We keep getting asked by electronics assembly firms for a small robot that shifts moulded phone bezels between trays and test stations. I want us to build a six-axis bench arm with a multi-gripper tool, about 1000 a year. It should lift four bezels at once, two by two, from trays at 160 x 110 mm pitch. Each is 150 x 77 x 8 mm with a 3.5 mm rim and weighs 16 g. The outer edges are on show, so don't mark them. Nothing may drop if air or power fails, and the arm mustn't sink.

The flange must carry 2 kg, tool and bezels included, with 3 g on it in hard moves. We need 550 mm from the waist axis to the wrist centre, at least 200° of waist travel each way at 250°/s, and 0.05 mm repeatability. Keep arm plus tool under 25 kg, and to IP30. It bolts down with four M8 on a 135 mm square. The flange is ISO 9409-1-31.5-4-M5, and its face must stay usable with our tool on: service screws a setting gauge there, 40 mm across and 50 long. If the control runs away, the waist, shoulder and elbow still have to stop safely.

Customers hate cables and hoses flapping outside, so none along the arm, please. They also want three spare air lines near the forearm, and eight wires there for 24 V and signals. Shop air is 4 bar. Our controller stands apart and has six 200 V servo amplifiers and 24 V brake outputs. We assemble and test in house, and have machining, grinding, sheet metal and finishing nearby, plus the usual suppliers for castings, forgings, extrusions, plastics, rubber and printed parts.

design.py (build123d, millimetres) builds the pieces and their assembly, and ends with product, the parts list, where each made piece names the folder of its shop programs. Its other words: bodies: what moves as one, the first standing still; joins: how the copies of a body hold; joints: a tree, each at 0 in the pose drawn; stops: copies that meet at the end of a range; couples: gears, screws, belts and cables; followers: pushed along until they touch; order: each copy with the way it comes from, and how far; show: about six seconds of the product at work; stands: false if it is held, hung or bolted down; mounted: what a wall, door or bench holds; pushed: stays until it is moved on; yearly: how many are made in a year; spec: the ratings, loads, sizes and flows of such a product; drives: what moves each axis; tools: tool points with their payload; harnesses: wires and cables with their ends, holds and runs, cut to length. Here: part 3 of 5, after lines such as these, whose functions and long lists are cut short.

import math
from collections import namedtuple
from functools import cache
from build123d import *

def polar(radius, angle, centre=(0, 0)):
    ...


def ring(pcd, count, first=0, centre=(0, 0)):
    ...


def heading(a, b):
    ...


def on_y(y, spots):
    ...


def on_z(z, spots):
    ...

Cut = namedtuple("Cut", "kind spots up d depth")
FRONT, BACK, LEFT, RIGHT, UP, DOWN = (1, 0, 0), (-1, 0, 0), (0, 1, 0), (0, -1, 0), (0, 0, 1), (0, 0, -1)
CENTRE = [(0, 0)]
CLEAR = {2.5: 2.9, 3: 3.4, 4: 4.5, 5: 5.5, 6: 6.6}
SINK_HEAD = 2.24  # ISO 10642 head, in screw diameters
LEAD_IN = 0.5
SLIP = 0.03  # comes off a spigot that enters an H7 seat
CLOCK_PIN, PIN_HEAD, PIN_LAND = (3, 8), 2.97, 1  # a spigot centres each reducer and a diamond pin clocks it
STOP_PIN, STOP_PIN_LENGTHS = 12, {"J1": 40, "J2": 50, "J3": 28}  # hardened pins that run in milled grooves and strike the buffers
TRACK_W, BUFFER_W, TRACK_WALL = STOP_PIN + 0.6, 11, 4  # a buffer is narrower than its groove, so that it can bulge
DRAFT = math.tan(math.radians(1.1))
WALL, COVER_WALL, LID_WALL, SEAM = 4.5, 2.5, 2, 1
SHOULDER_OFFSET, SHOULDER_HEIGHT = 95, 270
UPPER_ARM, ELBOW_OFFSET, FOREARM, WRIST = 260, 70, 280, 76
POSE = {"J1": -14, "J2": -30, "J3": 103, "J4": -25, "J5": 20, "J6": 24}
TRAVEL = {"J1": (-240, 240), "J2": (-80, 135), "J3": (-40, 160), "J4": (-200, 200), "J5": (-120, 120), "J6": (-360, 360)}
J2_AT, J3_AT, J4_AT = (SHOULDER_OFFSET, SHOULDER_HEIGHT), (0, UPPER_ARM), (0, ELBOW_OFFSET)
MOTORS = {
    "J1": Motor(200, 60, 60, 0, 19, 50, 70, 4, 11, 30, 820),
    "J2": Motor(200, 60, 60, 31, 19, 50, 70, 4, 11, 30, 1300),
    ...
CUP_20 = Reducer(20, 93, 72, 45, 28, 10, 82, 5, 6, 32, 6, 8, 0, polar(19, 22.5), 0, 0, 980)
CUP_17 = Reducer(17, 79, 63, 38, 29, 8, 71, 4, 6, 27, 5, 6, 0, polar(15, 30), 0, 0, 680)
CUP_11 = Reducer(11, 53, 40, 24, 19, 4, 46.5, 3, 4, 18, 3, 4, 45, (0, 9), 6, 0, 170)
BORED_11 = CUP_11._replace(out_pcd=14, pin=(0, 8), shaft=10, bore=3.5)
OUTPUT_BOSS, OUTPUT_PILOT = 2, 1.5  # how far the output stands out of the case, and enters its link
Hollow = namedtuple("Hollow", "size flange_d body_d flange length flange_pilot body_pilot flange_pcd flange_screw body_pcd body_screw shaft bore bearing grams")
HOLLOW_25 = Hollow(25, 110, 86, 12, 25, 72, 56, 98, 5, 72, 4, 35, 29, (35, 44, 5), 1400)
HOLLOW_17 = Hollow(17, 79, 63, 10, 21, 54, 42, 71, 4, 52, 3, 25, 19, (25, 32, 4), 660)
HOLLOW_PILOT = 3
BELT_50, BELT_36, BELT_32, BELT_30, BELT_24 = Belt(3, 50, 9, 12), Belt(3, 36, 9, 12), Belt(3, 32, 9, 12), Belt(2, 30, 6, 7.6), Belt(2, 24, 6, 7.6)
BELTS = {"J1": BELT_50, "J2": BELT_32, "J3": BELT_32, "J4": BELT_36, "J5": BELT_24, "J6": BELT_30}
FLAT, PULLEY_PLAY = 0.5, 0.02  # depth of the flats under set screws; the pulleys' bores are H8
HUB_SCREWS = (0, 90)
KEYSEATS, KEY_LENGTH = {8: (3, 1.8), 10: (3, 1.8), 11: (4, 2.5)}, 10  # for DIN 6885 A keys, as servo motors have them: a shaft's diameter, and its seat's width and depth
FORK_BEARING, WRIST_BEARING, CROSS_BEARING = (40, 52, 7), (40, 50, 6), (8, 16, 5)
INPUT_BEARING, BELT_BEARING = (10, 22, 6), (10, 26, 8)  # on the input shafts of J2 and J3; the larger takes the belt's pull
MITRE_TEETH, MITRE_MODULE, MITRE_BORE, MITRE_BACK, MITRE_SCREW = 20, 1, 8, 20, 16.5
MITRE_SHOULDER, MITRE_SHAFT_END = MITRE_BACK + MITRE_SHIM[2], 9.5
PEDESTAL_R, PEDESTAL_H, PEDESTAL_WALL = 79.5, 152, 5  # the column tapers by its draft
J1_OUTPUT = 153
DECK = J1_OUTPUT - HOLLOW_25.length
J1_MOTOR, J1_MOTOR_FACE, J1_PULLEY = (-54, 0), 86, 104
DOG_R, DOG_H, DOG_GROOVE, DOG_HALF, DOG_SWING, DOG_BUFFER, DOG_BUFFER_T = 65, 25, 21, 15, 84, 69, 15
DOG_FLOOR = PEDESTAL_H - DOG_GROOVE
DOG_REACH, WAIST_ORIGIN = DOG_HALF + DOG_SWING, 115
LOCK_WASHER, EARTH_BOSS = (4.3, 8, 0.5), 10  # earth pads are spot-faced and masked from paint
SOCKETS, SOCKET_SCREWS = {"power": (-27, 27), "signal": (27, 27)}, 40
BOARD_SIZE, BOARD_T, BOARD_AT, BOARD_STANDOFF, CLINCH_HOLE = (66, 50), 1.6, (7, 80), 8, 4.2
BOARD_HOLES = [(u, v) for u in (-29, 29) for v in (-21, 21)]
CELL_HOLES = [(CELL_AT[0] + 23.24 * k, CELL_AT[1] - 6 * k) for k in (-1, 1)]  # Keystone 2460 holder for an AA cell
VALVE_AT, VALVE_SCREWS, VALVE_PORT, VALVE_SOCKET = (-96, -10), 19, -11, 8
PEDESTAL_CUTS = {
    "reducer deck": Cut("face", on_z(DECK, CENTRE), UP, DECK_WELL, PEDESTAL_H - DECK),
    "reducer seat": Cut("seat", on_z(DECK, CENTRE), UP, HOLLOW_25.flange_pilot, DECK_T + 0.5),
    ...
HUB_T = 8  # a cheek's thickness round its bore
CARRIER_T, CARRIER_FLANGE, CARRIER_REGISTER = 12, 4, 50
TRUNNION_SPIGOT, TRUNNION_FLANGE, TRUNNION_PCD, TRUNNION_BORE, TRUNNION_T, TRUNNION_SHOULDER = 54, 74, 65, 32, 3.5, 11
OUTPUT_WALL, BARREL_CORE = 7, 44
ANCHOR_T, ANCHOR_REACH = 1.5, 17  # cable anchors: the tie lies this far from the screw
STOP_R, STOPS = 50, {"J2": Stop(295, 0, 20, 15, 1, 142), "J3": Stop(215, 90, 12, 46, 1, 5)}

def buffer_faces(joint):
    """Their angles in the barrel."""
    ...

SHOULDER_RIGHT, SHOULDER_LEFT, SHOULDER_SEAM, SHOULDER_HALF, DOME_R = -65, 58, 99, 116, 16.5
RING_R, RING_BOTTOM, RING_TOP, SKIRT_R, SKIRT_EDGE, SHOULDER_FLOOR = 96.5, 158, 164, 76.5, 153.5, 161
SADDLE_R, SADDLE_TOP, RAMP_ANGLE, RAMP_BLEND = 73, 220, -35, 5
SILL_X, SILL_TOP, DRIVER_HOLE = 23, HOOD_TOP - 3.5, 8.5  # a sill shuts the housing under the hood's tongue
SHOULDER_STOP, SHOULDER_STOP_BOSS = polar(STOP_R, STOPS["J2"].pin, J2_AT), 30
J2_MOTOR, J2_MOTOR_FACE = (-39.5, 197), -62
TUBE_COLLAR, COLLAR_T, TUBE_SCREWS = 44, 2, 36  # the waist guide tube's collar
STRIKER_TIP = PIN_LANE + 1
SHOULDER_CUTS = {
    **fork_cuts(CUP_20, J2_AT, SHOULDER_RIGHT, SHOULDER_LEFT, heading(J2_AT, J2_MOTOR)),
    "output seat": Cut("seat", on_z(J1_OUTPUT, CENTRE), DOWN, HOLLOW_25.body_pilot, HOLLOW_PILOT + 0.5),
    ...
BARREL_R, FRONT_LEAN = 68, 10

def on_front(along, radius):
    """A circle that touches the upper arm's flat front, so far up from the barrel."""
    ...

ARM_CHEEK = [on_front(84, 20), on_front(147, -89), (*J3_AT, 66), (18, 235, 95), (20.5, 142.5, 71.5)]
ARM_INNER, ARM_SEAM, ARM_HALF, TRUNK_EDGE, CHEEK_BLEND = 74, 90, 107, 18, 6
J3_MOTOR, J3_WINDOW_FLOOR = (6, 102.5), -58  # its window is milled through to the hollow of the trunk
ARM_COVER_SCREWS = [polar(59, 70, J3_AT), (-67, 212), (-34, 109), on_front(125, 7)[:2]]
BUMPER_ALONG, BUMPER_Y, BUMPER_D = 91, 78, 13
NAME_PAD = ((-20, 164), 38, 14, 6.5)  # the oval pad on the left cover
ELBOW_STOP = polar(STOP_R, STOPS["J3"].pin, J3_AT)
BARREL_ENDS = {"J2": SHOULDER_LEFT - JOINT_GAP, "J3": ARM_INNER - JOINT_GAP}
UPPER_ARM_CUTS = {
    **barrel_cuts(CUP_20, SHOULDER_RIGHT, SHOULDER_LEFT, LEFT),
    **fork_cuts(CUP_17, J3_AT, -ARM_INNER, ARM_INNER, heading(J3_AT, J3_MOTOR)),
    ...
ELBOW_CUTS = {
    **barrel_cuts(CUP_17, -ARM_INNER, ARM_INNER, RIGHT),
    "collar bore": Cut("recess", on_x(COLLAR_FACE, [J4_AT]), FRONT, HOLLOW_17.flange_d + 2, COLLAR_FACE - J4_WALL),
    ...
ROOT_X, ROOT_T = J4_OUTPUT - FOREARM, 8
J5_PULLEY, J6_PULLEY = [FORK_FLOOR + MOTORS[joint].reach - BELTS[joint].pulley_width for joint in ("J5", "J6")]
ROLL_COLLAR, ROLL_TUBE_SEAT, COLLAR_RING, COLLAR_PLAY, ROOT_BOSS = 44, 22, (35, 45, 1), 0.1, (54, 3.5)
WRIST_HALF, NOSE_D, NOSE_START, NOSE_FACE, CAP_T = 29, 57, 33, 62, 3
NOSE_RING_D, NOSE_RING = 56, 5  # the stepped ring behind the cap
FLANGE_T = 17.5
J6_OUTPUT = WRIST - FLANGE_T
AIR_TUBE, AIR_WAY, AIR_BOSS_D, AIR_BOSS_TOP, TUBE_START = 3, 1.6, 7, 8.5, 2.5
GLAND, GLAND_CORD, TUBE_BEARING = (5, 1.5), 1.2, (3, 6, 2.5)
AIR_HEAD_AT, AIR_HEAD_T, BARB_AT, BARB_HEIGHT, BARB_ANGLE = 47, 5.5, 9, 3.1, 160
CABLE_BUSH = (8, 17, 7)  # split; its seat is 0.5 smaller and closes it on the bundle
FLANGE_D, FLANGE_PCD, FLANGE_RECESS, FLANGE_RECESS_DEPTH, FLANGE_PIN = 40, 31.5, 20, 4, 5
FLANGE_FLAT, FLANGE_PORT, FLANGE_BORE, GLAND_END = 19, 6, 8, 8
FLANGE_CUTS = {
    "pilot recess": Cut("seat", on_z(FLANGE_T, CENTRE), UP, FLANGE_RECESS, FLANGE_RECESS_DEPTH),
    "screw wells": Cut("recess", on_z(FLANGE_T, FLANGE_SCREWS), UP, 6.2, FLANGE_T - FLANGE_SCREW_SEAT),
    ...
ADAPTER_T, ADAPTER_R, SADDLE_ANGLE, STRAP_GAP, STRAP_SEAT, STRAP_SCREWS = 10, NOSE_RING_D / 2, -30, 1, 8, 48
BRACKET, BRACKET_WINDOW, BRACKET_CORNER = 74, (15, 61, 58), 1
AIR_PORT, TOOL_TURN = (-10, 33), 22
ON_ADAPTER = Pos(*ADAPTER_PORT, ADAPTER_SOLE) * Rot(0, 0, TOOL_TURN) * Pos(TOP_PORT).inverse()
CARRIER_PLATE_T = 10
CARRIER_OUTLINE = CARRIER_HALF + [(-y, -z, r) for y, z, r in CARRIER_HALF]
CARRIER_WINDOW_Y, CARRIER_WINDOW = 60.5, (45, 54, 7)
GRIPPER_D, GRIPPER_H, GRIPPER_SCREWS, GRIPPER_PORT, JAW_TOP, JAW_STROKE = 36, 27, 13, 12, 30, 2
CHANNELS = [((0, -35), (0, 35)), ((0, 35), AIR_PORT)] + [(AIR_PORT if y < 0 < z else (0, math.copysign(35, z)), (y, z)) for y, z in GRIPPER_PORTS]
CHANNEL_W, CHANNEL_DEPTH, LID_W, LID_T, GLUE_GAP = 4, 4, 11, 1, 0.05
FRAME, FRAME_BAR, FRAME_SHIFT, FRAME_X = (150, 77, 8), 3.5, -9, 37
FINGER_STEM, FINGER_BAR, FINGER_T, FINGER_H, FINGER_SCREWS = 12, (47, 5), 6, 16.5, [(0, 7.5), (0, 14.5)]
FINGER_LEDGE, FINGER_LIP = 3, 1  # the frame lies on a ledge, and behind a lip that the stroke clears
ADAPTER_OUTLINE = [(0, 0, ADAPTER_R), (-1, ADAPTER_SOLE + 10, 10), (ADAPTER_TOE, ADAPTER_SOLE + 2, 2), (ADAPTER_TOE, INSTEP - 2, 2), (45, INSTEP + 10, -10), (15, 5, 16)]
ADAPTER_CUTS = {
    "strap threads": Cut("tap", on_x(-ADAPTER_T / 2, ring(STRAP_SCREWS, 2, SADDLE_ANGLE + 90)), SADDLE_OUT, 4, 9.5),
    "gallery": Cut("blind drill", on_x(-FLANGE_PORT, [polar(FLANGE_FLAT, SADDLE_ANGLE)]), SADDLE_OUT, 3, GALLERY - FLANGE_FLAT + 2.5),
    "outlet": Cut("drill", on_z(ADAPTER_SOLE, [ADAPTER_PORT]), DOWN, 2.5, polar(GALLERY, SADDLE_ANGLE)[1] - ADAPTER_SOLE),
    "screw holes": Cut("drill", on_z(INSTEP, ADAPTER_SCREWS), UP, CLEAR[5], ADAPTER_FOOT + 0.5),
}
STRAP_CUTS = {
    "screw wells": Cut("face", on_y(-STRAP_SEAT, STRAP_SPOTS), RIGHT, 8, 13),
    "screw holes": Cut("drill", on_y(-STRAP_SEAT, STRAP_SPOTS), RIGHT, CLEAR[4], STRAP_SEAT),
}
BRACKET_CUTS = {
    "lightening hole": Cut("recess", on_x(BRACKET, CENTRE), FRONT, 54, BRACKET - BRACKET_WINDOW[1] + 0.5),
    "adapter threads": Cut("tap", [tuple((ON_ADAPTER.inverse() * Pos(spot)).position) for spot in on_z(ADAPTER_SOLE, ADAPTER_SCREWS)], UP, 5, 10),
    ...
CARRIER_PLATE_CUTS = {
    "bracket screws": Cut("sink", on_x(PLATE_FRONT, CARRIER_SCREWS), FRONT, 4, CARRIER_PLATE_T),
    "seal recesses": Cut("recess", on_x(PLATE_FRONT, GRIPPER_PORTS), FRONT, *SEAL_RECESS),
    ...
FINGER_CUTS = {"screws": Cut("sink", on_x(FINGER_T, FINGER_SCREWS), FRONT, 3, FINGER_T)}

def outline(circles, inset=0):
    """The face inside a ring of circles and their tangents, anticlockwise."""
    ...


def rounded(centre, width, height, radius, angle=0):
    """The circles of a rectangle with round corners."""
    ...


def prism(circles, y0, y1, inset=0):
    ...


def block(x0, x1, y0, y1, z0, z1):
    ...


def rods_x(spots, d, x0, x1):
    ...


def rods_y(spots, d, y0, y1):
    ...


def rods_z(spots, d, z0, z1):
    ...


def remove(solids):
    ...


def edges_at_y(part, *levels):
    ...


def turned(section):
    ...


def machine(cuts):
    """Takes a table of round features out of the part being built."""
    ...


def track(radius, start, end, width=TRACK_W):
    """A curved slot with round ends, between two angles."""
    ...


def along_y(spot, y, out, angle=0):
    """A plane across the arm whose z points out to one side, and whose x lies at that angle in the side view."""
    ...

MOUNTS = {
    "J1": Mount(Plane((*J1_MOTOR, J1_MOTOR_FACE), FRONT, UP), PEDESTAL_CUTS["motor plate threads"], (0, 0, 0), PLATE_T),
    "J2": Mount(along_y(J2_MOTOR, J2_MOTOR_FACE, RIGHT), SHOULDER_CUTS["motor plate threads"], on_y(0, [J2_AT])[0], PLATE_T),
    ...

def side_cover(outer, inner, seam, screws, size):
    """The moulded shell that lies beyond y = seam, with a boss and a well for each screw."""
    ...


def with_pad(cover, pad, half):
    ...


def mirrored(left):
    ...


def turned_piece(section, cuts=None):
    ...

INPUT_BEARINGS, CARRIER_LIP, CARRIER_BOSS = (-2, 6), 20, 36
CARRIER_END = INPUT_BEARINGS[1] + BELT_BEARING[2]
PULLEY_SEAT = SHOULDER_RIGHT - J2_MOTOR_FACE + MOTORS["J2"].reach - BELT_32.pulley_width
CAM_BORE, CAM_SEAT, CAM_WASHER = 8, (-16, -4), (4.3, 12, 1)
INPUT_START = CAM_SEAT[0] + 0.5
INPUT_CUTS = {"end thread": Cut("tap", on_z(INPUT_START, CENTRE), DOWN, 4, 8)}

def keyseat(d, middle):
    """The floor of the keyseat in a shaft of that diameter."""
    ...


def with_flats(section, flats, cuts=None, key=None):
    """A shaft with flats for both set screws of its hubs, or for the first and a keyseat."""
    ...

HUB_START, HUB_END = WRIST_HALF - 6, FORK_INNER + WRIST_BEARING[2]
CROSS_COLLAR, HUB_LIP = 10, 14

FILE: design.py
SHAFT_BORE, CROSS_END = BORED_11.bore, J6_PULLEY + 8
CROSS_SHAFT = [(SHAFT_BORE, MITRE_SHAFT_END), (MITRE_BORE - 0.02, MITRE_SHAFT_END, 0.3), (MITRE_BORE - 0.02, MITRE_SHOULDER), (CROSS_COLLAR, MITRE_SHOULDER), (CROSS_COLLAR, HUB_START),
               (CROSS_BEARING[0] + 0.006, HUB_START), (CROSS_BEARING[0] + 0.006, HUB_END - 0.5), (CROSS_BEARING[0] - 0.02, HUB_END + 0.5), (CROSS_BEARING[0] - 0.02, CROSS_END, 0.2), (SHAFT_BORE, CROSS_END)]
CROSS_FLATS = [(MITRE_BORE, MITRE_SCREW - 2.5, MITRE_SCREW + 2.5), (CROSS_BEARING[0], J6_PULLEY + 1, CROSS_END - TUBE_BEARING[2])]
CROSS_CUTS = {"bearing seat": Cut("ream", on_z(CROSS_END, CENTRE), UP, *TUBE_BEARING[1:])}


def make_cross_shaft():
    return with_flats(CROSS_SHAFT, CROSS_FLATS, CROSS_CUTS)


WAIST_BORE, WAIST_TUBE_END = 25, J1_PULLEY - 6 - SHOULDER_FLOOR
WAIST_TUBE_D, TUBE_SPIGOT, TUBE_SPIGOT_H = HOLLOW_25.bore - 0.8, HOLLOW_25.bore - 0.1, 4  # a spigot in the shoulder's floor centres the tube in the J1 input shaft
WAIST_TUBE = [(WAIST_BORE, WAIST_TUBE_END, 0.8), (WAIST_TUBE_D, WAIST_TUBE_END, 0.3), (WAIST_TUBE_D, -TUBE_SPIGOT_H), (TUBE_SPIGOT, LEAD_IN - TUBE_SPIGOT_H), (TUBE_SPIGOT, 0),
              (TUBE_COLLAR, 0), (TUBE_COLLAR, COLLAR_T, 0.5), (WAIST_BORE, COLLAR_T, 1.5)]
WAIST_TUBE_CUTS = {"screws": Cut("drill", on_z(COLLAR_T, ring(TUBE_SCREWS, 2, 90)), UP, CLEAR[3], COLLAR_T + 0.5)}


def make_waist_guide_tube():
    return turned_piece(WAIST_TUBE, WAIST_TUBE_CUTS)


ROLL_TUBE_END, BUSH_FLOOR, BUSH_SEAT = -57, 1, CABLE_BUSH[1] - 0.5
ROLL_BORE, ROLL_TUBE_TOP = 15, BUSH_FLOOR + CABLE_BUSH[2]
ROLL_TUBE = [(ROLL_BORE, ROLL_TUBE_END, 0.7), (HOLLOW_17.bore - 0.6, ROLL_TUBE_END, 0.3), (HOLLOW_17.bore - 0.6, 0), (ROLL_COLLAR, 0), (ROLL_COLLAR, COLLAR_T), (ROLL_TUBE_SEAT + 0.08, COLLAR_T),
             (ROLL_TUBE_SEAT + 0.08, ROLL_TUBE_TOP, 0.5), (BUSH_SEAT, ROLL_TUBE_TOP, 0.5), (BUSH_SEAT, BUSH_FLOOR), (ROLL_BORE, BUSH_FLOOR)]


def make_roll_guide_tube():
    return turned_piece(ROLL_TUBE)


LIP_SEAL = (FLANGE_D, 47, 4)  # drawn as fitted: its rim is sold 0.2 larger and its lip tighter
NOSE_CAP = [(LIP_SEAL[1], -4, 0.5), (CUP_11.flange_d + 0.08, -4, 0.5), (CUP_11.flange_d + 0.08, 0), (NOSE_RING_D, 0), (NOSE_RING_D, CAP_T, 1), (FLANGE_D + 1, CAP_T, 0.3), (FLANGE_D + 1, 1.5), (LIP_SEAL[1], 1.5)]


def make_nose_cap():
    return turned_piece(NOSE_CAP)


TOOL_FLANGE = [(0, -OUTPUT_PILOT), (FLANGE_D - 0.02, -OUTPUT_PILOT, 0.5), (FLANGE_D - 0.02, FLANGE_T, 0.8), (0, FLANGE_T)]


def make_tool_flange():
    with BuildPart() as part:
        add(turned_piece(TOOL_FLANGE))
        remove(block(-FLANGE_D, -FLANGE_FLAT, -FLANGE_D, FLANGE_D, FLANGE_T - ADAPTER_T, FLANGE_T))
        machine(FLANGE_CUTS)
    return part.part


# The gland is pressed into the flange's back, and carries the nose tube's end and its seal.
GLAND_PRESS, GLAND_BORE = 0.08, 3.15  # the press closes the bore to 3.07, and the seal's recess to 5
AIR_GLAND = [(GLAND_BORE, 0), (FLANGE_BORE + GLAND_PRESS, 0, 0.3), (FLANGE_BORE + GLAND_PRESS, GLAND_END, 0.4), (GLAND_BORE, GLAND_END)]
AIR_GLAND_CUTS = {"seal recess": Cut("flat drill", on_z(0, CENTRE), DOWN, GLAND[0] + 0.1, GLAND[1])}


def make_air_gland():
    return turned_piece(AIR_GLAND, AIR_GLAND_CUTS)


AIR_TUBE_WALL, TUBE_SLIP = 0.5, 0.01
CROSS_TUBE, NOSE_TUBE = AIR_HEAD_AT + GLAND[1] + 1 - TUBE_START, J6_OUTPUT + 7.5 - TUBE_START  # lengths


def make_air_tube(length):
    with BuildPart() as part:
        with BuildSketch():
            Circle((AIR_TUBE - TUBE_SLIP) / 2)
            Circle(AIR_TUBE / 2 - AIR_TUBE_WALL, mode=Mode.SUBTRACT)
        extrude(amount=length)
    return part.part

# ================================================================ covers of the upper arm
def arm_lid(inset=0):
    with BuildPart() as part:
        add(prism(ARM_CHEEK, ARM_SEAM - 3 - inset, ARM_HALF - inset, ARM_SEAM * DRAFT + inset))
        fillet(edges_at_y(part, ARM_HALF - inset), DOME_R - inset)
    return part.part


def arm_cover():
    return side_cover(arm_lid(), arm_lid(COVER_WALL), ARM_SEAM, ARM_COVER_SCREWS, 3)


def make_arm_cover_left():
    return with_pad(arm_cover(), NAME_PAD, ARM_HALF)


def make_arm_cover_right():
    return mirrored(arm_cover())


# ================================================================ tool
def saddle_profile():
    with BuildSketch(Plane.YZ) as sketch:
        add(outline(ADAPTER_OUTLINE))
        with BuildSketch(mode=Mode.SUBTRACT):
            Circle(FLANGE_D / 2)
            Rectangle(2 * FLANGE_FLAT, 2 * FLANGE_D, rotation=SADDLE_ANGLE, mode=Mode.INTERSECT)
        Rectangle(FLANGE_D, 2 * FLANGE_D, rotation=SADDLE_ANGLE, align=(Align.MAX, Align.CENTER), mode=Mode.SUBTRACT)
    return sketch.sketch.face()


def make_tool_adapter():
    with BuildPart() as part:
        extrude(saddle_profile(), amount=ADAPTER_T, dir=BACK)
        machine(ADAPTER_CUTS)
    return part.part


def strap_profile():
    with BuildSketch(Plane.YZ) as sketch:
        Circle(ADAPTER_R)
        Circle(FLANGE_D / 2, mode=Mode.SUBTRACT)
        split(bisect_by=Plane.YZ.offset(-STRAP_GAP), keep=Keep.BOTTOM)
    return sketch.sketch.face()


def make_adapter_strap():
    with BuildPart() as part:
        extrude(strap_profile(), amount=ADAPTER_T, dir=BACK)
        machine(STRAP_CUTS)
    return part.part


def bracket_profile():
    start, end, height = BRACKET_WINDOW
    with BuildSketch(Plane.XZ) as sketch:
        RectangleRounded(BRACKET, BRACKET, BRACKET_CORNER, align=(Align.MIN, Align.CENTER))
        with Locations((start, 0)):
            RectangleRounded(end - start, height, BRACKET_CORNER, align=(Align.MIN, Align.CENTER), mode=Mode.SUBTRACT)
    return sketch.sketch.face()


def make_tool_bracket():
    with BuildPart() as part:
        extrude(bracket_profile(), amount=BRACKET / 2, both=True)
        machine(BRACKET_CUTS)
    return part.part


def channels(width):
    """The air channels in the carrier plate's back, from the bracket's port to the four grippers."""
    with BuildSketch() as sketch:
        add([outline([(*a, width / 2), (*b, width / 2)]) for a, b in CHANNELS])
        with Locations(*CHANNELS[0]):
            Circle(width / 2 + 1)
    return sketch.face()


def carrier_windows():
    return [Plane.YZ.offset(BRACKET) * outline(rounded((y, 0), *CARRIER_WINDOW)) for y in (-CARRIER_WINDOW_Y, CARRIER_WINDOW_Y)]


def make_carrier_plate():
    back = Plane.YZ.offset(BRACKET)
    with BuildPart() as part:
        extrude(back * outline(CARRIER_OUTLINE), amount=CARRIER_PLATE_T, dir=FRONT)
        extrude(carrier_windows(), amount=CARRIER_PLATE_T, dir=FRONT, mode=Mode.SUBTRACT)
        extrude(back * channels(LID_W), amount=LID_T + GLUE_GAP, dir=FRONT, mode=Mode.SUBTRACT)
        extrude(back * channels(CHANNEL_W), amount=CHANNEL_DEPTH, dir=FRONT, mode=Mode.SUBTRACT)
        machine(CARRIER_PLATE_CUTS)
    return part.part


def make_channel_lid():
    with BuildPart() as part:
        extrude(channels(LID_W - 0.4), amount=LID_T, dir=UP)
        remove(rods_z([AIR_PORT], 3.4, 0, LID_T))
    return part.part


FINGER_FACE = FRAME[1] / 2 - FRAME_BAR
FINGER_STEP, FINGER_GROOVE = FINGER_FACE - FINGER_BAR[1] + 1, (FRAME_X - JAW_TOP, FRAME_X - JAW_TOP + FRAME[2] + 0.3)


def finger_outline():
    tip, half, stem = FINGER_FACE + FINGER_LEDGE, FINGER_BAR[0] / 2, FINGER_STEM / 2
    under = FINGER_FACE - FINGER_BAR[1]
    right = [(stem - 1, JAW_STROKE + 1.3, 1), (stem + 3.5, under - 3.5, -3.5), (half - 1, under + 1, 1), (half - 1, tip - 1, 1)]
    return Plane.YZ * outline(right + [(-y, z, r) for y, z, r in right[::-1]])


def make_finger():
    with BuildPart() as part:
        extrude(finger_outline(), amount=FINGER_H, dir=FRONT)
        remove(block(FINGER_T, FINGER_H, -30, 30, 0, FINGER_STEP))
        remove([block(*FINGER_GROOVE, -30, 30, FINGER_FACE, 50), block(FINGER_GROOVE[1], FINGER_H, -30, 30, FINGER_FACE + FINGER_LIP, 50)])
        machine(FINGER_CUTS)
    return part.part


def make_frame():
    with BuildPart() as part:
        with BuildSketch():
            RectangleRounded(*FRAME[:2], 2)
            RectangleRounded(FRAME[0] - 2 * FRAME_BAR - 2, FRAME[1] - 2 * FRAME_BAR, 1, mode=Mode.SUBTRACT)
        extrude(amount=FRAME[2])
    return part.part


def make_battery_board():
    with BuildPart() as part:
        with BuildSketch():
            Rectangle(*BOARD_SIZE)
            with Locations(*BOARD_HOLES):
                Circle(1.6, mode=Mode.SUBTRACT)
            with Locations(*CELL_HOLES):
                Circle(1.32, mode=Mode.SUBTRACT)
        extrude(amount=BOARD_T)
    return part.part


def make_stop_dog():
    with BuildPart() as part:
        with BuildSketch():
            add(track(DOG_R, 135, 225, STOP_PIN))
            Polygon((0, 0), polar(100, 180 - DOG_HALF), polar(100, 180 + DOG_HALF), align=None, mode=Mode.INTERSECT)
        extrude(amount=DOG_H)
        fillet(part.edges().filter_by(Axis.Z), 1)
    return part.part


def make_buffer(radius, angle, thickness):
    """Its round end is glued into the end of a stop's groove; its face lies at angle 0."""
    with BuildPart() as part:
        extrude(track(radius, -10, angle + math.degrees((TRACK_W - BUFFER_W) / 2 / radius), BUFFER_W), amount=thickness, dir=UP)
        split(bisect_by=Plane.XZ, keep=Keep.BOTTOM)
    return part.part


def make_waist_buffer():
    return make_buffer(DOG_R, DOG_BUFFER, DOG_BUFFER_T)


def make_barrel_buffer(joint):
    return make_buffer(STOP_R, STOPS[joint].buffer, STOPS[joint].groove)


# ================================================================ bought parts
SCREW_STANDARDS = {"cap": "ISO4762", "button": "ISO7380", "countersunk": "ISO10642", "set": "ISO4026"}
CAP_HEAD, KEY = {2.5: 4.5, 3: 5.5, 4: 7, 5: 8.5, 6: 10}, {2.5: 2, 3: 2.5, 4: 3, 5: 4, 6: 5}


@cache
def make_screw(kind, d, length):
    head, key = {
        "cap": ([(d, 0), (CAP_HEAD[d], 0), (CAP_HEAD[d], d, 0.1 * d), (0, d)], KEY[d]),
        "button": ([(d, 0), (1.9 * d, 0), (1.9 * d, 0.08 * d), (1.73 * d, 0.22 * d), (0.8 * d, 0.55 * d), (0, 0.55 * d)], KEY[d] - 0.5),
        "countersunk": ([(d, (1 - SINK_HEAD) * d / 2), (SINK_HEAD * d, 0), (0, 0)], KEY[d] - 0.5),
        "set": ([(d, 0), (0, 0)], d / 2),
    }[kind]
    with BuildPart() as part:
        add(turned([(0, -length), (d, -length, 0.12 * d), *head]))
        with BuildSketch(Plane.XY.offset(head[-1][1])):
            RegularPolygon(key / 2, 6, major_radius=False)
        extrude(amount=-0.4 * d, mode=Mode.SUBTRACT)
    return part.part


def make_ring(bore, d, height):
    return turned_piece([(bore, 0), (d, 0), (d, height), (bore, height)])


def make_bearing_ring(size, outer, balls=True):
    """The row of balls is drawn as a bead on the inner ring, which runs in the outer ring's groove, or is left out"""
    bore, d, width = size
    race, ball = bore + 0.32 * (d - bore) + 0.2 * outer, 0.2 * (d - bore)
    raceway = [(race, width / 2 - ball), (race + 2 * ball, width / 2), (race, width / 2 + ball)] if balls else []
    seat = d if outer else bore
    return turned_piece([(race, 0), *raceway, (race, width), (seat, width, 0.2), (seat, 0, 0.2)])


def make_o_ring(bore, cord):
    with BuildPart() as part:
        Torus((bore + cord) / 2, cord / 2)
    return part.part


def make_clinch_nut():
    return turned_piece([(3, -0.9), (CLINCH_HOLE, -0.9), (CLINCH_HOLE, 0), (6.3, 0), (6.3, 1.5), (3, 1.5)])


def make_clinch_stud():
    return turned_piece([(0, 0), (4, 0), (4, 8, 0.5), (0, 8)])


def make_dowel(d, length):
    return turned_piece([(0, 0), (d, 0, d / 10), (d, length, d / 10), (0, length)])


def make_diamond_pin(d, length):
    """Its lower half is the head, relieved to two lands."""
    land = math.sqrt(PIN_HEAD ** 2 - PIN_LAND ** 2) / 2
    with BuildSketch() as head:
        Circle(PIN_HEAD / 2)
        Rectangle(*[math.sqrt(2) * (land + PIN_LAND / 2)] * 2, rotation=45, mode=Mode.INTERSECT)
        Rectangle(0.8 * d, d, mode=Mode.INTERSECT)
    with BuildPart() as part:
        add(make_dowel(d, length))
        with BuildSketch():
            Circle(d)
            add(head.sketch, mode=Mode.SUBTRACT)
        extrude(amount=length / 2, mode=Mode.SUBTRACT)
    return part.part


def make_blanking_plug():
    return turned_piece([(0, -WALL), (DRIVER_HOLE + 0.2, -WALL, 0.6), (DRIVER_HOLE + 0.2, 0), (10.5, 0), (10.5, 1, 0.4), (0, 1)])


def motor_sockets(joint):
    """The mouths of a motor's power and encoder sockets, with their plugs and the plugs' sizes."""
    motor = MOTORS[joint]
    tail, half = -motor.stator - motor.brake - motor.encoder, motor.square / 2
    if joint == "J1":
        mouths = Plane((half + 4, -4, tail + 10), UP, RIGHT), Plane((half + 2.5, 12, tail + 10), UP, LEFT)
    elif joint in ("J5", "J6"):
        rear = 1 if joint == "J5" else -1
        mouths = Plane((half + 3, 2 * rear, -24), UP, (0, rear, 0)), Plane((half + 2.5, 0, tail + motor.encoder - 1), LEFT, UP)
    else:
        mouths = [Plane((x, 0, tail - 4), LEFT, DOWN) for x in (-7, 7)]
    plug = {"J1": ("Micro-Fit 2x2", 7, 7), "J5": ("JST PA 6", 14, 5.4), "J6": ("JST PA 7", 16, 5.4)}.get(joint, ("Micro-Fit 2x3", 10, 7))
    return {"power": (mouths[0], *plug), "encoder": (mouths[1], "JST GH 6", 8.9, 4.3)}


def add_socket(mouth, plug, width, height):
    add(mouth * block(-width / 2 - 0.8, width / 2 + 0.8, -height / 2 - 0.8, height / 2 + 0.8, -7, 0))
    remove(mouth * block(-width / 2, width / 2, -height / 2, height / 2, -6, 0))


def motor_cuts(joint):
    motor = MOTORS[joint]
    return {"flange": Cut("tap", on_z(0, ring(motor.pcd, 4, 45)), UP, motor.screw, 2 * motor.screw + 1)}


def motor_can(joint, top, length):
    square = MOTORS[joint].square
    return Solid.extrude(Plane.XY.offset(top) * outline(rounded((0, 0), square, square, square / 10)), (0, 0, -length))


def make_stator(joint):
    motor = MOTORS[joint]
    with BuildPart() as part:
        add([motor_can(joint, 0, motor.stator), *rods_z(CENTRE, motor.pilot, 0, 2)])
        remove(rods_z(CENTRE, motor.shaft + 0.1, -motor.stator, 2))
        remove(rods_z(CENTRE, motor.square / 2 + 0.6, 7 - motor.stator, -9))
        machine(motor_cuts(joint))
        if motor.square < 30:
            add_socket(*motor_sockets(joint)["power"])
    return part.part


def make_brake(joint):
    motor = MOTORS[joint]
    with BuildPart() as part:
        add(motor_can(joint, -motor.stator, motor.brake))
        remove(rods_z(CENTRE, motor.shaft + 0.1, -motor.stator - motor.brake, 0))
    return part.part


def make_encoder(joint):
    motor = MOTORS[joint]
    top = -motor.stator - motor.brake
    with BuildPart() as part:
        add(motor_can(joint, top, motor.encoder))
        remove(rods_z(CENTRE, motor.shaft + 0.1, top - 7, top))
        add_socket(*motor_sockets(joint)["encoder"])
        if motor.square > 30:
            add_socket(*motor_sockets(joint)["power"])
    return part.part


def make_rotor(joint):
    motor = MOTORS[joint]
    d, core, end = motor.shaft, motor.square / 2, -motor.stator - motor.brake - 6
    section = [(0, end), (d, end), (d, 7.1 - motor.stator), (core, 7.1 - motor.stator), (core, -9.1), (d, -9.1), (d, motor.reach, 0.4), (0, motor.reach)]
    width = BELTS[joint].pulley_width
    return with_flats(section, [(d, motor.reach - width, motor.reach)], key=keyed(BELTS[joint], d) and (d, motor.reach - width / 2))


def cup_cuts(unit):
    return {"output": Cut("tap through", on_z(0, ring(unit.out_pcd, unit.out_count, unit.first_hole)), DOWN, unit.out_screw, 2 * unit.out_screw + 1),
            "pin": Cut("drill", on_z(0, [unit.pin]), DOWN, CLOCK_PIN[0], CLOCK_PIN[1] / 2)}


def cup_case_holes(unit):
    return Cut("drill", on_z(unit.body, ring(unit.case_pcd, unit.case_count, unit.first_hole)), DOWN, CLEAR[unit.case_screw], unit.flange)


def make_cup_case(unit):
    """The circular spline with the outer ring of the crossed roller bearing."""
    spline, race, end, hub = 2.4 * unit.size + 1, unit.boss_d + 8.1, unit.body + unit.flange, 2 * unit.out_screw + 1
    if unit.shaft:
        back = [(unit.shaft + 0.1, end), (unit.shaft + 0.1, end - 2.5), (spline, end - 2.5)]
    else:
        back = [(CARRIER_REGISTER + 4.2, end), (CARRIER_REGISTER + 4.2, end - 1.2), (CARRIER_REGISTER, end - 1.2), (CARRIER_REGISTER, end - 2.5), (spline, end - 2.5)]
    section = [(unit.boss_d + 0.1, OUTPUT_BOSS), (unit.body_d - SLIP, OUTPUT_BOSS, 0.5), (unit.body_d - SLIP, unit.body), (unit.flange_d - SLIP, unit.body), (unit.flange_d - SLIP, end, 0.4), *back,
               (spline, hub + 0.1), (race, hub + 0.1), (race, 3.9), (unit.boss_d + 0.1, 3.9)]
    return turned_piece(section, {"case": cup_case_holes(unit)})


def make_cup_output(unit):
    """The flexspline cup with the output flange."""
    cup, hub, rim, boss = 2.4 * unit.size, 2 * unit.out_screw + 1, unit.body + unit.flange - 3, unit.boss_d - SLIP
    return turned_piece([(unit.bore, 0), (boss, 0, 0.3), (boss, 4), (boss + 8, 4), (boss + 8, hub), (cup + 0.8, hub), (cup + 0.8, rim), (cup, rim), (cup, hub), (unit.bore, hub)], cup_cuts(unit))


def make_wave_generator(unit):
    cam, end = 2.4 * unit.size - 0.1, unit.body + unit.flange
    low, high = end + CAM_SEAT[0], end + CAM_SEAT[1]
    with BuildPart() as part:
        add(turned([(CAM_BORE, low), (20, low), (20, low + 4), (cam, low + 4, 0.5), (cam, high, 0.5), (CAM_BORE, high)]))
        add(block(CAM_BORE / 2 - FLAT + 0.02, 6, -3, 3, low, high - 1.5))
    return part.part


def make_wrist_wave_generator(unit, steps, screw):
    """Size 11 comes with its input shaft, whose last step has the flats for the set screws."""
    cam, end = 2.4 * unit.size - 0.1, unit.body + unit.flange
    section = [(unit.bore, end - 9), (cam, end - 9), (cam, end - 2.6)]
    for d, reach in steps:
        section += [(d, section[-1][1]), (d, end + reach, 0.2)]
    return with_flats([*section, (unit.bore, section[-1][1])], [(steps[-1][0], end + screw - 2.5, end + screw + 2.5)])


def hollow_cuts(unit):
    return {"ring": Cut("tap", on_z(unit.length, ring(unit.body_pcd, 8, 22.5)), UP, unit.body_screw, 10),
            "pin": Cut("drill", [(-unit.body_pcd / 2, 0, unit.length)], UP, CLOCK_PIN[0], CLOCK_PIN[1] / 2)}


def make_hollow_flexspline(unit):
    """The hat with the outer ring of the crossed roller bearing."""
    hat, bore, pilot = 2.4 * unit.size, unit.bearing[1], unit.flange_pilot - SLIP
    section = [(bore, -HOLLOW_PILOT), (pilot, -HOLLOW_PILOT, 0.5), (pilot, 0), (unit.flange_d, 0, 0.4), (unit.flange_d, unit.flange, 0.4), (unit.body_d - 1.9, unit.flange), (unit.body_d - 1.9, 2),
               (hat + 0.8, 2), (hat + 0.8, unit.length - 4), (hat, unit.length - 4), (hat, 2), (bore, 2)]
    return turned_piece(section, {"flange": Cut("drill", on_z(0, ring(unit.flange_pcd, 6, 30)), DOWN, CLEAR[unit.flange_screw], unit.flange),
                                  "pin": Cut("drill", [(unit.flange_pcd / 2, 0, 0)], DOWN, CLOCK_PIN[0], CLOCK_PIN[1] / 2)})


def make_hollow_ring(unit):
    """The circular spline with the inner ring of that bearing."""
    spline, bore, pilot, top = 2.4 * unit.size + 1, unit.bearing[1], unit.body_pilot - SLIP, unit.length + HOLLOW_PILOT
    return turned_piece([(spline, 2.1), (unit.body_d - 2, 2.1), (unit.body_d - 2, unit.flange + 0.1), (unit.body_d, unit.flange + 0.1), (unit.body_d, unit.length, 0.4), (pilot, unit.length),
                         (pilot, top, 0.5), (bore, top), (bore, unit.length - 2), (spline, unit.length - 2)], hollow_cuts(unit))


def make_hollow_wave_generator(unit, pulley):
    """The hollow input shaft with its cam; the pulley's middle lies at z = pulley."""
    cam, low, high = 2.4 * unit.size - 0.1, min(pulley - 6, -2), max(pulley + 6, unit.length + 2)
    return with_flats([(unit.bore, low), (unit.shaft, low, 0.4), (unit.shaft, unit.length - 12), (cam, unit.length - 12), (cam, unit.length - 5), (unit.shaft, unit.length - 5),
                       (unit.shaft, high, 0.4), (unit.bore, high)], [(unit.shaft, pulley - 4, pulley + 4)])


def tip_radius(belt):
    return belt.pitch * (belt.teeth / math.tau - 0.127)


def set_screw_size(belt, bore):
    return 4 if tip_radius(belt) - bore / 2 > 5.5 else 3


def keyed(belt, bore):
    return belt.pitch > 2 and bore in KEYSEATS


def hub_cuts(radius, bore, z, d):
    """The threads for a hub's set screws."""
    return {f"set screw at {angle}": Cut("tap through", [(*polar(radius, angle), z)], (*polar(1, angle), 0), d, radius - bore / 2 + FLAT + 0.2) for angle in HUB_SCREWS}


def pulley_cuts(belt, bore):
    return hub_cuts(tip_radius(belt), bore, belt.pulley_width / 2, set_screw_size(belt, bore))


def make_pulley(belt, bore, flanged):
    tip, top = 2 * tip_radius(belt), belt.pulley_width
    rim = (top - belt.width) / 2 - 0.2
    with BuildPart() as part:
        add(rods_z(CENTRE, tip, 0, top))
        remove(rods_z(ring(tip - 0.2 * belt.pitch, belt.teeth), 0.56 * belt.pitch, 0, top))
        if flanged:
            add([flange for z in (0, top - rim) for flange in rods_z(CENTRE, tip + 1.6 * belt.pitch, z, z + rim)])
        remove(rods_z(CENTRE, bore + PULLEY_PLAY, 0, top))
        if keyed(belt, bore):
            width, depth = KEYSEATS[bore]
            remove(block(-width / 2, width / 2, 0, bore / 2 - depth + width + 0.2, 0, top))
        machine(pulley_cuts(belt, bore))
    return part.part


def belt_span(joint):
    x, y, _ = MOUNTS[joint].plane.to_local_coords(Vector(MOUNTS[joint].driven))
    return x, y


def make_belt(joint):
    belt = BELTS[joint]
    wheels = [(0, 0, tip_radius(belt)), (*belt_span(joint), tip_radius(belt))]
    with BuildPart() as part:
        extrude(outline(wheels, -0.4 * belt.pitch) - outline(wheels), amount=belt.width, dir=UP)  # its teeth are left off
    return part.part


MITRE_CUTS = hub_cuts(8, MITRE_BORE, MITRE_SCREW, 3)


def make_mitre_gear():
    """The cone's apex is the origin; the teeth stand a quarter pitch off the set screws, so that a pair meshes."""
    cone = MITRE_MODULE * MITRE_TEETH / 2 * math.sqrt(2)
    flank = [(-1.4, 0.9), (-0.5, 0.86), (0, 0.74), (0.5, 0.55), (1, 0.3)]  # height over the pitch cone and half thickness, in modules
    sections = []
    for distance in (cone - 4.5, cone):
        size = MITRE_MODULE * distance / cone
        sections.append(Rot(0, 45, 0) * Wire.make_polygon([(h * size, s * t * size, distance) for s in (1, -1) for h, t in flank[::s]]))
    tooth = Solid.make_loft(sections, ruled=True)
    with BuildPart() as part:
        add(turned([(MITRE_BORE, 7.5), (12.6, 7.5), (18.2, 10.8), (16, 12.5), (16, MITRE_BACK, 0.3), (MITRE_BORE, MITRE_BACK)]))
        add([Rot(0, 0, 360 * (k + 0.25) / MITRE_TEETH) * tooth for k in range(MITRE_TEETH)])
        machine(MITRE_CUTS)
    return part.part


def add_hexagon(across, z0, z1):
    extrude(Face(Wire.make_polygon(on_z(z0, ring(across / math.cos(math.pi / 6), 6)))), amount=z1 - z0, dir=UP)


def spacer_cuts(d, length):
    return {"top": Cut("tap through", [(0, 0, length)], UP, d, min(length, 9))}


def make_spacer(d, length, stud=0):
    with BuildPart() as part:
        add_hexagon(CAP_HEAD[d], 0, length)
        if stud:
            add(rods_z(CENTRE, d, -stud, 0))
        machine(spacer_cuts(d, length))
    return part.part


def make_bulkhead(bore, height):
    """A push-in union for 4 mm hose, or a signal socket, on an M8 x 1 thread."""
    with BuildPart() as part:
        add(turned([(0, -10), (6.8, -10), (6.8, -8), (8, -8), (8, 0), (9, 0), (9, height - 3), (6.5, height - 3), (6.5, height - 1.5), (8.5, height - 1.5), (8.5, height), (0, height)]))
        add_hexagon(10, 0, 4)
        remove(rods_z(CENTRE, bore, -10, height))
    return part.part


def make_nut(d, across, height):
    with BuildPart() as part:
        add_hexagon(across, 0, height)
        remove(rods_z(CENTRE, d, 0, height))
    return part.part


SOCKET_CUTS = {"flange": Cut("tap through", on_z(0, ring(SOCKET_SCREWS, 4, 45)), DOWN, 3, 4)}
SOCKET_DEPTH, SOCKET_PINS = 16, CENTRE + ring(6.6, 6) + ring(13.2, 12) + ring(19.8, 18)


def make_panel_socket():
    """A push-pull receptacle: the plug goes 14 deep and latches in the groove inside. The crimp contacts stand out of the insulator."""
    with BuildPart() as part:
        with BuildSketch():
            RectangleRounded(36, 36, 4)
        extrude(amount=4)
        add(rods_z(CENTRE, 28, -3, SOCKET_DEPTH))
        remove(rods_z(CENTRE, 24, -3, 11) + rods_z(CENTRE, 25.6, 1, 3.5))
        add(rods_z(SOCKET_PINS, 1, 6, 11))
        machine(SOCKET_CUTS)
    return part.part


VALVE_CUTS = {"foot": Cut("tap", on_z(0, [(0, -VALVE_SCREWS), (0, VALVE_SCREWS)]), DOWN, 3, 7)}


def make_valve():
    with BuildPart() as part:
        add([block(-7.5, 7.5, -23, 23, 0, 15), block(-5, 7.5, -18, 18, 15, 31)])
        add(rods_z([(0, VALVE_PORT), (0, VALVE_SOCKET)], 8.4, -7, 0) + rods_x([(0, 8)], 9, -17, -7.5))
        remove(rods_z([(0, VALVE_PORT)], 4, -7, 9) + rods_x([(0, 8)], 4, -17, 1))
        remove(rods_y([(0, 8)], 3, VALVE_PORT, 0))
        machine(VALVE_CUTS)
    return part.part


BARB_LENGTH = 7.5


def make_hose_barb():
    with BuildPart() as part:
        add(turned([(0, -3), (3, -3), (3, 0), (2.6, 0), (2.6, 5), (3.4, 5), (2.4, BARB_LENGTH), (0, BARB_LENGTH)]))
        add_hexagon(4.5, 0, 2.5)
        remove(rods_z(CENTRE, AIR_WAY, -3, BARB_LENGTH))
    return part.part


GRIPPER_CUTS = {"foot": Cut("tap", on_z(0, ring(2 * GRIPPER_SCREWS, 2)), DOWN, 3, 7)}
JAW_CUTS = {"finger": Cut("tap", on_z(JAW_TOP, FINGER_SCREWS), UP, 3, 5)}


def make_gripper_body():
    with BuildPart() as part:
        add(rods_z(CENTRE, GRIPPER_D, 0, 16))
        with BuildSketch(Plane.XY.offset(16)):
            Circle(GRIPPER_D / 2 + 2)
            Rectangle(26, 50, mode=Mode.INTERSECT)
        extrude(amount=GRIPPER_H - 16)
        remove([block(-6.05, 6.05, -25, 25, 19, 30), block(-8.05, 8.05, -25, 25, 19, 23)])
        remove([block(x, x + 1.5, -25, 25, 20, 22) for x in (-13, 11.5)])  # switch grooves
        remove(rods_z([(0, -GRIPPER_PORT)], 3, 0, 8))
        machine(GRIPPER_CUTS)
    return part.part


def make_gripper_jaw():
    with BuildPart() as part:
        add([block(-6, 6, JAW_STROKE + 0.3, 19, 22.9, JAW_TOP), block(-8, 8, 9, 19, 19.05, 22.95), block(0.2, 8, -4.5, 9, 19.05, 22.5)])
        machine(JAW_CUTS)
    return part.part


def make_bumper():
    return turned_piece([(0, 0), (BUMPER_D, 0), (BUMPER_D, 2, 0.8), (0, 2)])


def make_stop_pad(length, width, thickness):
    with BuildPart() as part:
        with BuildSketch():
            RectangleRounded(length, width, 1.5)
        extrude(amount=thickness)
    return part.part


# ================================================================ where everything goes, in the order of assembly
BASE = Location()
SHOULDER = Rot(0, 0, POSE["J1"])
ARM = SHOULDER * Pos(SHOULDER_OFFSET, 0, SHOULDER_HEIGHT) * Rot(0, POSE["J2"], 0)
ELBOW = ARM * Pos(0, 0, UPPER_ARM) * Rot(0, POSE["J3"] - 90, 0)
FORK = ELBOW * Pos(FOREARM, 0, ELBOW_OFFSET) * Rot(POSE["J4"], 0, 0)
NOSE = FORK * Rot(0, POSE["J5"], 0)
HAND = NOSE * Pos(WRIST, 0, 0) * Rot(POSE["J6"], 0, 0)
TOOL = HAND * ON_ADAPTER
LINKS = {"base": BASE, "shoulder": SHOULDER, "upper arm": ARM, "elbow": ELBOW, "forearm": FORK, "wrist": NOSE, "hand": HAND}
FLIP = Rot(180, 0, 0)
RING_TERMINAL_T = 0.8
RATIOS = {"J1": 100, "J2": 120, "J3": 100, "J4": 80, "J5": 80, "J6": 50}
UNITS = {"J1": HOLLOW_25, "J2": CUP_20, "J3": CUP_17, "J4": HOLLOW_17, "J5": CUP_11, "J6": BORED_11}

places, bodies, joins, joints, couples, screws_used, earths = {}, {"base": []}, [], [], [], set(), {}


def at(frame, origin, up=UP, x=None):
    return frame * Plane(origin, x_dir=x, z_dir=up).location


def point(frame, p=(0, 0, 0)):
    return [round(v, 4) for v in (frame * Pos(*p)).position]


def way(frame, direction=UP):
    return [round(v, 6) for v in ((frame * Pos(*direction)).position - frame.position).normalized()]


def place(piece, body, location):
    """Places one more copy of a piece, and gives its name."""
    places.setdefault(piece, []).append(location)
    bodies.setdefault(body, []).append(f"{piece}-{len(places[piece])}")
    return bodies[body][-1]


def hinge(name, on, moves, frame, axis=UP, **words):
    joints.append({"name": name, "type": "hinge", "on": on, "moves": moves, "at": point(frame), "axis": way(frame, axis), **words})


class Bench:
    """The steps that build the robot, or one of its sub-assemblies."""

    def __init__(self, name=""):
        self.name, self.steps = name, []

    def put(self, copies, frame=None, direction=UP, travel=40, **words):
        self.steps.append({"put": copies, **({"from": way(frame, direction), "travel": travel} if frame and self.steps else {}), **words})

    def fit(self, piece, body, location, direction=UP, travel=40, **joined):
        """One copy, which comes from that direction of its own; press=copy or glue=copy joins it."""
        copy = place(piece, body, location)
        self.put([copy], location, direction, travel)
        joins.extend([copy, other, how] for how, other in joined.items())
        return copy

    def screw(self, body, frame, holes, kind, d, length, above=0, travel=None):
        """A screw in each hole, with medium thread locker; its head lies so far above the hole's mouth or, if negative, on the far side."""
        screws_used.add((kind, d, length))
        seats = [at(frame, spot, holes.up) * Pos(0, 0, above) * (FLIP if above < 0 else BASE) for spot in holes.spots]
        self.put([place(f"M{d}x{length} {kind} screw", body, seat) for seat in seats], seats[0], UP, travel or length + 10)
        return self.steps[-1]["put"]

    def mount(self, bench, frame, direction=UP, travel=60, **words):
        self.steps.append({"group": bench.name, "steps": bench.steps})
        self.put(["@" + bench.name], frame, direction, travel, **words)

    def bearing(self, name, location, inner, outer, seat, direction=UP, tight="inner", how="press"):
        """inner and outer: the bodies of the rings; the tight one is joined to the copy seat, and the other slides."""
        rings = {ring_name: place(f"{name} {ring_name} ring", body, location) for ring_name, body in (("inner", inner), ("outer", outer))}
        self.put(list(rings.values()), location, direction)
        joins.append([rings[tight], seat, how])

    def clock(self, body, frame, hole, seat, centre=(0, 0, 0), in_link=False):
        """The diamond pin in that hole of a link, relieved toward the centre. Its shank is pressed into the copy seat: the reducer's member, or the link."""
        mouth = Plane(hole.spots[0], z_dir=hole.up)
        middle = at(frame, mouth.origin, hole.up, Vector(centre).project_to_plane(mouth) - mouth.origin) * (FLIP if in_link else BASE)
        self.fit("Clocking pin", body, middle * Pos(0, 0, -CLOCK_PIN[1] / 2), DOWN, 15, press=seat)

    def earth(self, body, holes, toward):
        """A toothed washer and the screw for a ring terminal, whose wires leave that way."""
        pad = at(LINKS[body], holes.spots[-1], holes.up, toward)
        self.fit("Earth lock washer", body, pad, travel=20)
        earths[body] = self.fit("Earth stud screw", body, pad * Pos(0, 0, LOCK_WASHER[2] + RING_TERMINAL_T), travel=20), pad

    def set_screws(self, body, location, tips, z, d):
        """Both screws of a hub, with their tips at those radii."""
        for angle, tip in zip(HUB_SCREWS, tips):
            self.screw(body, location * Rot(0, 0, angle), Cut("tap", [(tip, 0, z)], FRONT, d, d), "set", d, d, d, travel=25)

    def pulley(self, joint, body, location, bore):
        belt, tips = BELTS[joint], [bore / 2 - FLAT] * 2
        if keyed(belt, bore):
            width, depth = KEYSEATS[bore]
            self.fit(f"Key {width}x{width}", body, location * keyseat(bore, belt.pulley_width / 2).location, travel=15)
            tips[1] = bore / 2 - depth + width
        copy = self.fit(f"Pulley {belt.teeth}T bore {bore}", body, location)
        self.set_screws(body, location, tips, belt.pulley_width / 2, set_screw_size(belt, bore))
        return copy

    def mitre_gear(self, body, apex):
        self.fit("Gear shim", body, apex * Pos(0, 0, MITRE_BACK), DOWN)
        self.fit("Mitre gear", body, apex, DOWN)
        self.set_screws(body, apex, [MITRE_BORE / 2 - FLAT] * 2, MITRE_SCREW, 3)

    def anchor(self, body, holes, index, toward):
        spot = holes.spots[index]
        self.fit("Cable anchor", body, at(LINKS[body], spot, holes.up, toward), travel=20)
        self.screw(body, LINKS[body], holes._replace(spots=[spot]), "button", 4, 8, ANCHOR_T)


def reducer(bench, joint, location, spline_on, flexspline_on):
    """The members of a strain wave unit, and the hinge of its input. A cam that is on its shaft already is left out."""
    unit, shaft = UNITS[joint], f"{joint} input"
    parts = [("circular spline", spline_on, 0), ("flexspline", flexspline_on, 0)] + [("wave generator", shaft, 0)] * (f"{joint} wave generator" not in places)
    if isinstance(unit, Hollow):
        for body, z in ((flexspline_on, -HOLLOW_PILOT), (spline_on, unit.length + HOLLOW_PILOT - unit.bearing[2])):
            parts += [("input bearing inner ring", shaft, z), ("input bearing outer ring", body, z)]
    members = [place(f"{joint} {name}", body, location * Pos(0, 0, z)) for name, body, z in parts]
    bench.put(members)
    axis = next(j for j in joints if j["name"] == joint)
    hinge(shaft, axis["on"], shaft, location)
    sense = round(Vector(axis["axis"]).dot(Vector(way(location)))) * (-1 if spline_on == axis["on"] else 1)
    couples.append({"follows": shaft, "drive": joint, "ratio": sense * RATIOS[joint], "between": [f"{joint} wave generator-1", members[spline_on == axis["on"]]], "unit": True})


def drive(bench, joint, body, driven, pulley, plate_screw, direction=UP, travel=130, **words):
    """A motor on its plate with its pulley, and the belt to the pulley on the driven shaft."""
    motor, mount, belt, link = MOTORS[joint], MOUNTS[joint], BELTS[joint], LINKS[body]
    flange, rotor = link * mount.plane.location, f"{joint} motor"
    aside = Bench(f"{joint} motor unit")
    fixed = ["motor stator", "encoder"] + ["brake"] * bool(motor.brake)
    aside.put([place(f"{joint} {name}", body, flange) for name in fixed] + [place(f"{joint} motor rotor", rotor, flange)])
    aside.fit(f"{joint} motor plate", body, flange)
    aside.screw(body, flange, motor_cuts(joint)["flange"], "button", motor.screw, {60: 10, 38: 8, 25: 6}[motor.square], mount.thickness)
    seat = flange * Pos(0, 0, motor.reach - belt.pulley_width)
    wheel = aside.pulley(joint, rotor, seat, motor.shaft)
    loop = [place(f"{joint} belt", body, seat * Pos(0, 0, (belt.pulley_width - belt.width) / 2))]
    if isinstance(UNITS[joint], Hollow):  # the belt hangs on the driven pulley, and the motor's pulley comes into it end first
        bench.put(loop, in_place="wound")
        bench.mount(aside, flange, direction, travel)
    else:  # the belt is hooked over the driven pulley and slid onto the motor's
        bench.mount(aside, None if words else flange, direction, travel, **words)
        bench.put(loop, in_place="wound")
    bench.screw(body, link, mount.threads, *plate_screw, mount.thickness)
    hinge(rotor, body, rotor, flange)
    couples.append({"follows": rotor, "drive": driven, "between": [wheel, pulley], "belt": f"{joint} belt-1"})

def fork_joint(bench, joint, unit, fork, barrel, fork_table, barrel_table, centre, motor):
    """J2 and J3: the reducer cartridge goes in from the right, then the trunnion from the left. Gives the input pulley."""
    frame, angle, shaft_body = LINKS[fork], heading(centre, motor), f"{joint} input"
    inside = frame * along_y(centre, fork_table["carrier face"].spots[0][1] + HUB_T, RIGHT, angle).location
    output = inside * Pos(0, 0, -unit.body - unit.flange)
    aside = Bench(f"{joint} cartridge")
    shaft = aside.fit("Input shaft", shaft_body, inside)
    aside.bearing("Input bearing", inside * Pos(0, 0, INPUT_BEARINGS[0]), shaft_body, fork, shaft)
    aside.fit("Input sleeve", shaft_body, inside * Pos(0, 0, INPUT_BEARINGS[0] + INPUT_BEARING[2]))
    aside.fit(f"{joint} reducer carrier", fork, inside)
    aside.bearing("Belt bearing", inside * Pos(0, 0, INPUT_BEARINGS[1]), shaft_body, fork, shaft)
    aside.fit(f"{joint} wave generator", shaft_body, output, DOWN)
    aside.fit("Cam washer", shaft_body, inside * Pos(0, 0, CAM_SEAT[0]) * FLIP)
    aside.screw(shaft_body, inside, INPUT_CUTS["end thread"], "cap", 4, 8, INPUT_START - CAM_SEAT[0] + CAM_WASHER[2])
    aside.fit("Reducer O-ring", fork, inside * Pos(0, 0, -0.6), DOWN)
    cup = Bench(f"{joint} reducer")
    reducer(cup, joint, output, fork, barrel)
    places[f"{joint} flexspline"] = [LINKS[barrel] * along_y((0, 0), barrel_table["output holes"].spots[0][1], RIGHT).location]
    cup.clock(barrel, LINKS[barrel], barrel_table["output pin hole"], f"{joint} flexspline-1")
    aside.mount(cup, output, DOWN, 70)
    aside.screw(fork, output, cup_case_holes(unit), "cap", unit.case_screw, 2 * unit.flange)
    aside.fit("Input spacer", shaft_body, inside * Pos(0, 0, CARRIER_END))
    pulley = aside.pulley(joint, shaft_body, inside * Pos(0, 0, PULLEY_SEAT), INPUT_BEARING[0])
    bench.mount(aside, inside, UP, 90)
    bench.screw(fork, frame, fork_table["carrier threads"], "cap", 4, 10, CARRIER_FLANGE, travel=35)
    bench.screw(barrel, LINKS[barrel], barrel_table["output holes"], "cap", unit.out_screw, 16, -OUTPUT_WALL, travel=150)
    outside = frame * along_y(centre, fork_table["trunnion face"].spots[0][1], LEFT, angle).location
    aside = Bench(f"{joint} trunnion")
    trunnion = aside.fit("Trunnion", fork, outside)
    aside.bearing("Fork bearing", outside * Pos(0, 0, -TRUNNION_SHOULDER - FORK_BEARING[2]), fork, barrel, trunnion, DOWN)
    bench.mount(aside, outside)
    bench.screw(fork, frame, fork_table["trunnion threads"], "button", 4, 10, TRUNNION_T, travel=45)
    return pulley


for joint_name, parent, child, turn_axis in zip(POSE, LINKS, list(LINKS)[1:], (UP, LEFT, LEFT, FRONT, LEFT, FRONT)):
    seat_of = {"J1": Pos(0, 0, J1_OUTPUT), "J4": Pos(ROOT_X, 0, 0), "J6": Pos(-FLANGE_T, 0, 0)}.get(joint_name, BASE)
    hinge(joint_name, parent, child, LINKS[child] * seat_of, turn_axis, range=[end - POSE[joint_name] for end in TRAVEL[joint_name]])


def fit_buffers(bench, piece, body, floor, angles, thickness, casting):
    """One at each end of a groove, on its floor; the first lies upside down."""
    bench.fit(piece, body, floor * Rot(0, 0, angles[0]) * Pos(0, 0, thickness) * FLIP, DOWN, glue=casting)
    bench.fit(piece, body, floor * Rot(0, 0, angles[1]), glue=casting)


def barrel_with_buffers(joint, body, casting, buffer):
    aside, groove = Bench(body), STOPS[joint].groove
    floor = at(LINKS[body], (0, BARREL_ENDS[joint] - groove, 0), LEFT, FRONT)
    fit_buffers(aside, buffer, body, floor, [-angle for angle in buffer_faces(joint)[::-1]], groove, aside.fit(casting, body, LINKS[body]))
    return aside


def fit_stop_pin(bench, joint, piece, body, spot, casting):
    """It is pressed in through the cheek once the barrel lies in its fork."""
    bench.fit(piece, body, at(LINKS[body], on_y(BARREL_ENDS[joint] - STOPS[joint].groove + 1, [spot])[0], LEFT), travel=70, press=casting)


def build_waist(line):
    pedestal = line.fit("Pedestal", "base", BASE)
    aside = Bench("J1 reducer")
    reducer(aside, "J1", Pos(0, 0, DECK), "shoulder", "base")
    places["J1 circular spline"] = [SHOULDER * Pos(0, 0, DECK)]
    aside.clock("base", BASE, PEDESTAL_CUTS["reducer pin hole"], "J1 flexspline-1")
    aside.clock("shoulder", SHOULDER, SHOULDER_CUTS["output pin hole"], "J1 circular spline-1")
    pulley = aside.pulley("J1", "J1 input", Pos(0, 0, J1_PULLEY + BELT_50.pulley_width) * FLIP * Rot(0, 0, -90), HOLLOW_25.shaft)
    line.mount(aside, BASE)
    line.screw("base", BASE, PEDESTAL_CUTS["reducer threads"], "cap", 5, 20, HOLLOW_25.flange, travel=40)
    drive(line, "J1", "base", "J1 input", pulley, ("cap", 5, 12), DOWN)
    line.anchor("base", PEDESTAL_CUTS["anchor and earth threads"], 0, BACK)
    line.anchor("base", PEDESTAL_CUTS["anchor and earth threads"], 1, BACK)
    fit_buffers(line, "Waist buffer", "base", Pos(0, 0, DOG_FLOOR), (180 - DOG_REACH, 180 + DOG_REACH), DOG_BUFFER_T, pedestal)
    line.fit("Stop dog", "stop dog", Pos(0, 0, DOG_FLOOR))
    hinge("stop dog", "base", "stop dog", Pos(0, 0, PEDESTAL_H), range=[-DOG_SWING, DOG_SWING])
    aside = Bench("shoulder")
    casting = aside.fit("Shoulder", "shoulder", SHOULDER)
    striker = aside.fit("Stop pin", "shoulder", SHOULDER * Pos(DOG_R, 0, STRIKER_TIP), DOWN, press=casting)
    ramp = polar(38, RAMP_ANGLE, polar(SADDLE_R, RAMP_ANGLE - 90, J2_AT))
    aside.fit("Stop pad", "shoulder", at(SHOULDER, on_y(0, [ramp])[0], on_y(0, [polar(1, RAMP_ANGLE + 90)])[0], LEFT), glue=casting)
    line.mount(aside, BASE)
    line.screw("shoulder", SHOULDER, SHOULDER_CUTS["output holes"], "cap", 4, 16, J1_OUTPUT - SHOULDER_FLOOR, travel=110)
    for spot in SHOULDER_CUTS["driver holes"].spots:
        line.fit("Blanking plug", "shoulder", at(SHOULDER, spot), press=casting)
    line.fit("Waist guide tube", "shoulder", SHOULDER * Pos(0, 0, SHOULDER_FLOOR), travel=150)
    line.screw("shoulder", SHOULDER, SHOULDER_CUTS["tube threads"], "button", 3, 6, COLLAR_T)
    line.anchor("shoulder", SHOULDER_CUTS["motor anchor thread"], 0, (0.8, 0.6, 0))
    line.anchor("shoulder", SHOULDER_CUTS["cheek anchor thread"], 0, (-0.8, 0, -0.6))
    return striker


def build_upper_arm(line):
    line.mount(barrel_with_buffers("J2", "upper arm", "Upper arm", "Shoulder buffer"), ARM, (1, 0, 1), 170)
    fit_stop_pin(line, "J2", "Shoulder stop pin", "shoulder", SHOULDER_STOP, "Shoulder-1")
    casting = "Upper arm-1"
    for out in (-1, 1):
        x, z, _ = on_front(BUMPER_ALONG, BUMPER_Y * DRAFT)
        line.fit("Bumper", "upper arm", at(ARM, (x, out * BUMPER_Y, z), on_y(out * DRAFT, [polar(1, FRONT_LEAN)])[0]), glue=casting)
    pulley = fork_joint(line, "J2", CUP_20, "shoulder", "upper arm", SHOULDER_CUTS, UPPER_ARM_CUTS, J2_AT, J2_MOTOR)
    drive(line, "J2", "shoulder", "J2 input", pulley, ("cap", 5, 10), path=[[0, 0, 16], point(SHOULDER, (-130, 0, 0))])
    line.anchor("upper arm", UPPER_ARM_CUTS["anchor threads"], 0, DOWN)
    line.anchor("upper arm", UPPER_ARM_CUTS["anchor threads"], 1, UP)
    line.mount(barrel_with_buffers("J3", "elbow", "Elbow", "Elbow buffer"), ELBOW, UP, 150)
    fit_stop_pin(line, "J3", "Elbow stop pin", "upper arm", ELBOW_STOP, casting)
    pulley = fork_joint(line, "J3", CUP_17, "upper arm", "elbow", UPPER_ARM_CUTS, ELBOW_CUTS, J3_AT, J3_MOTOR)
    drive(line, "J3", "upper arm", "J3 input", pulley, ("button", 4, 10))
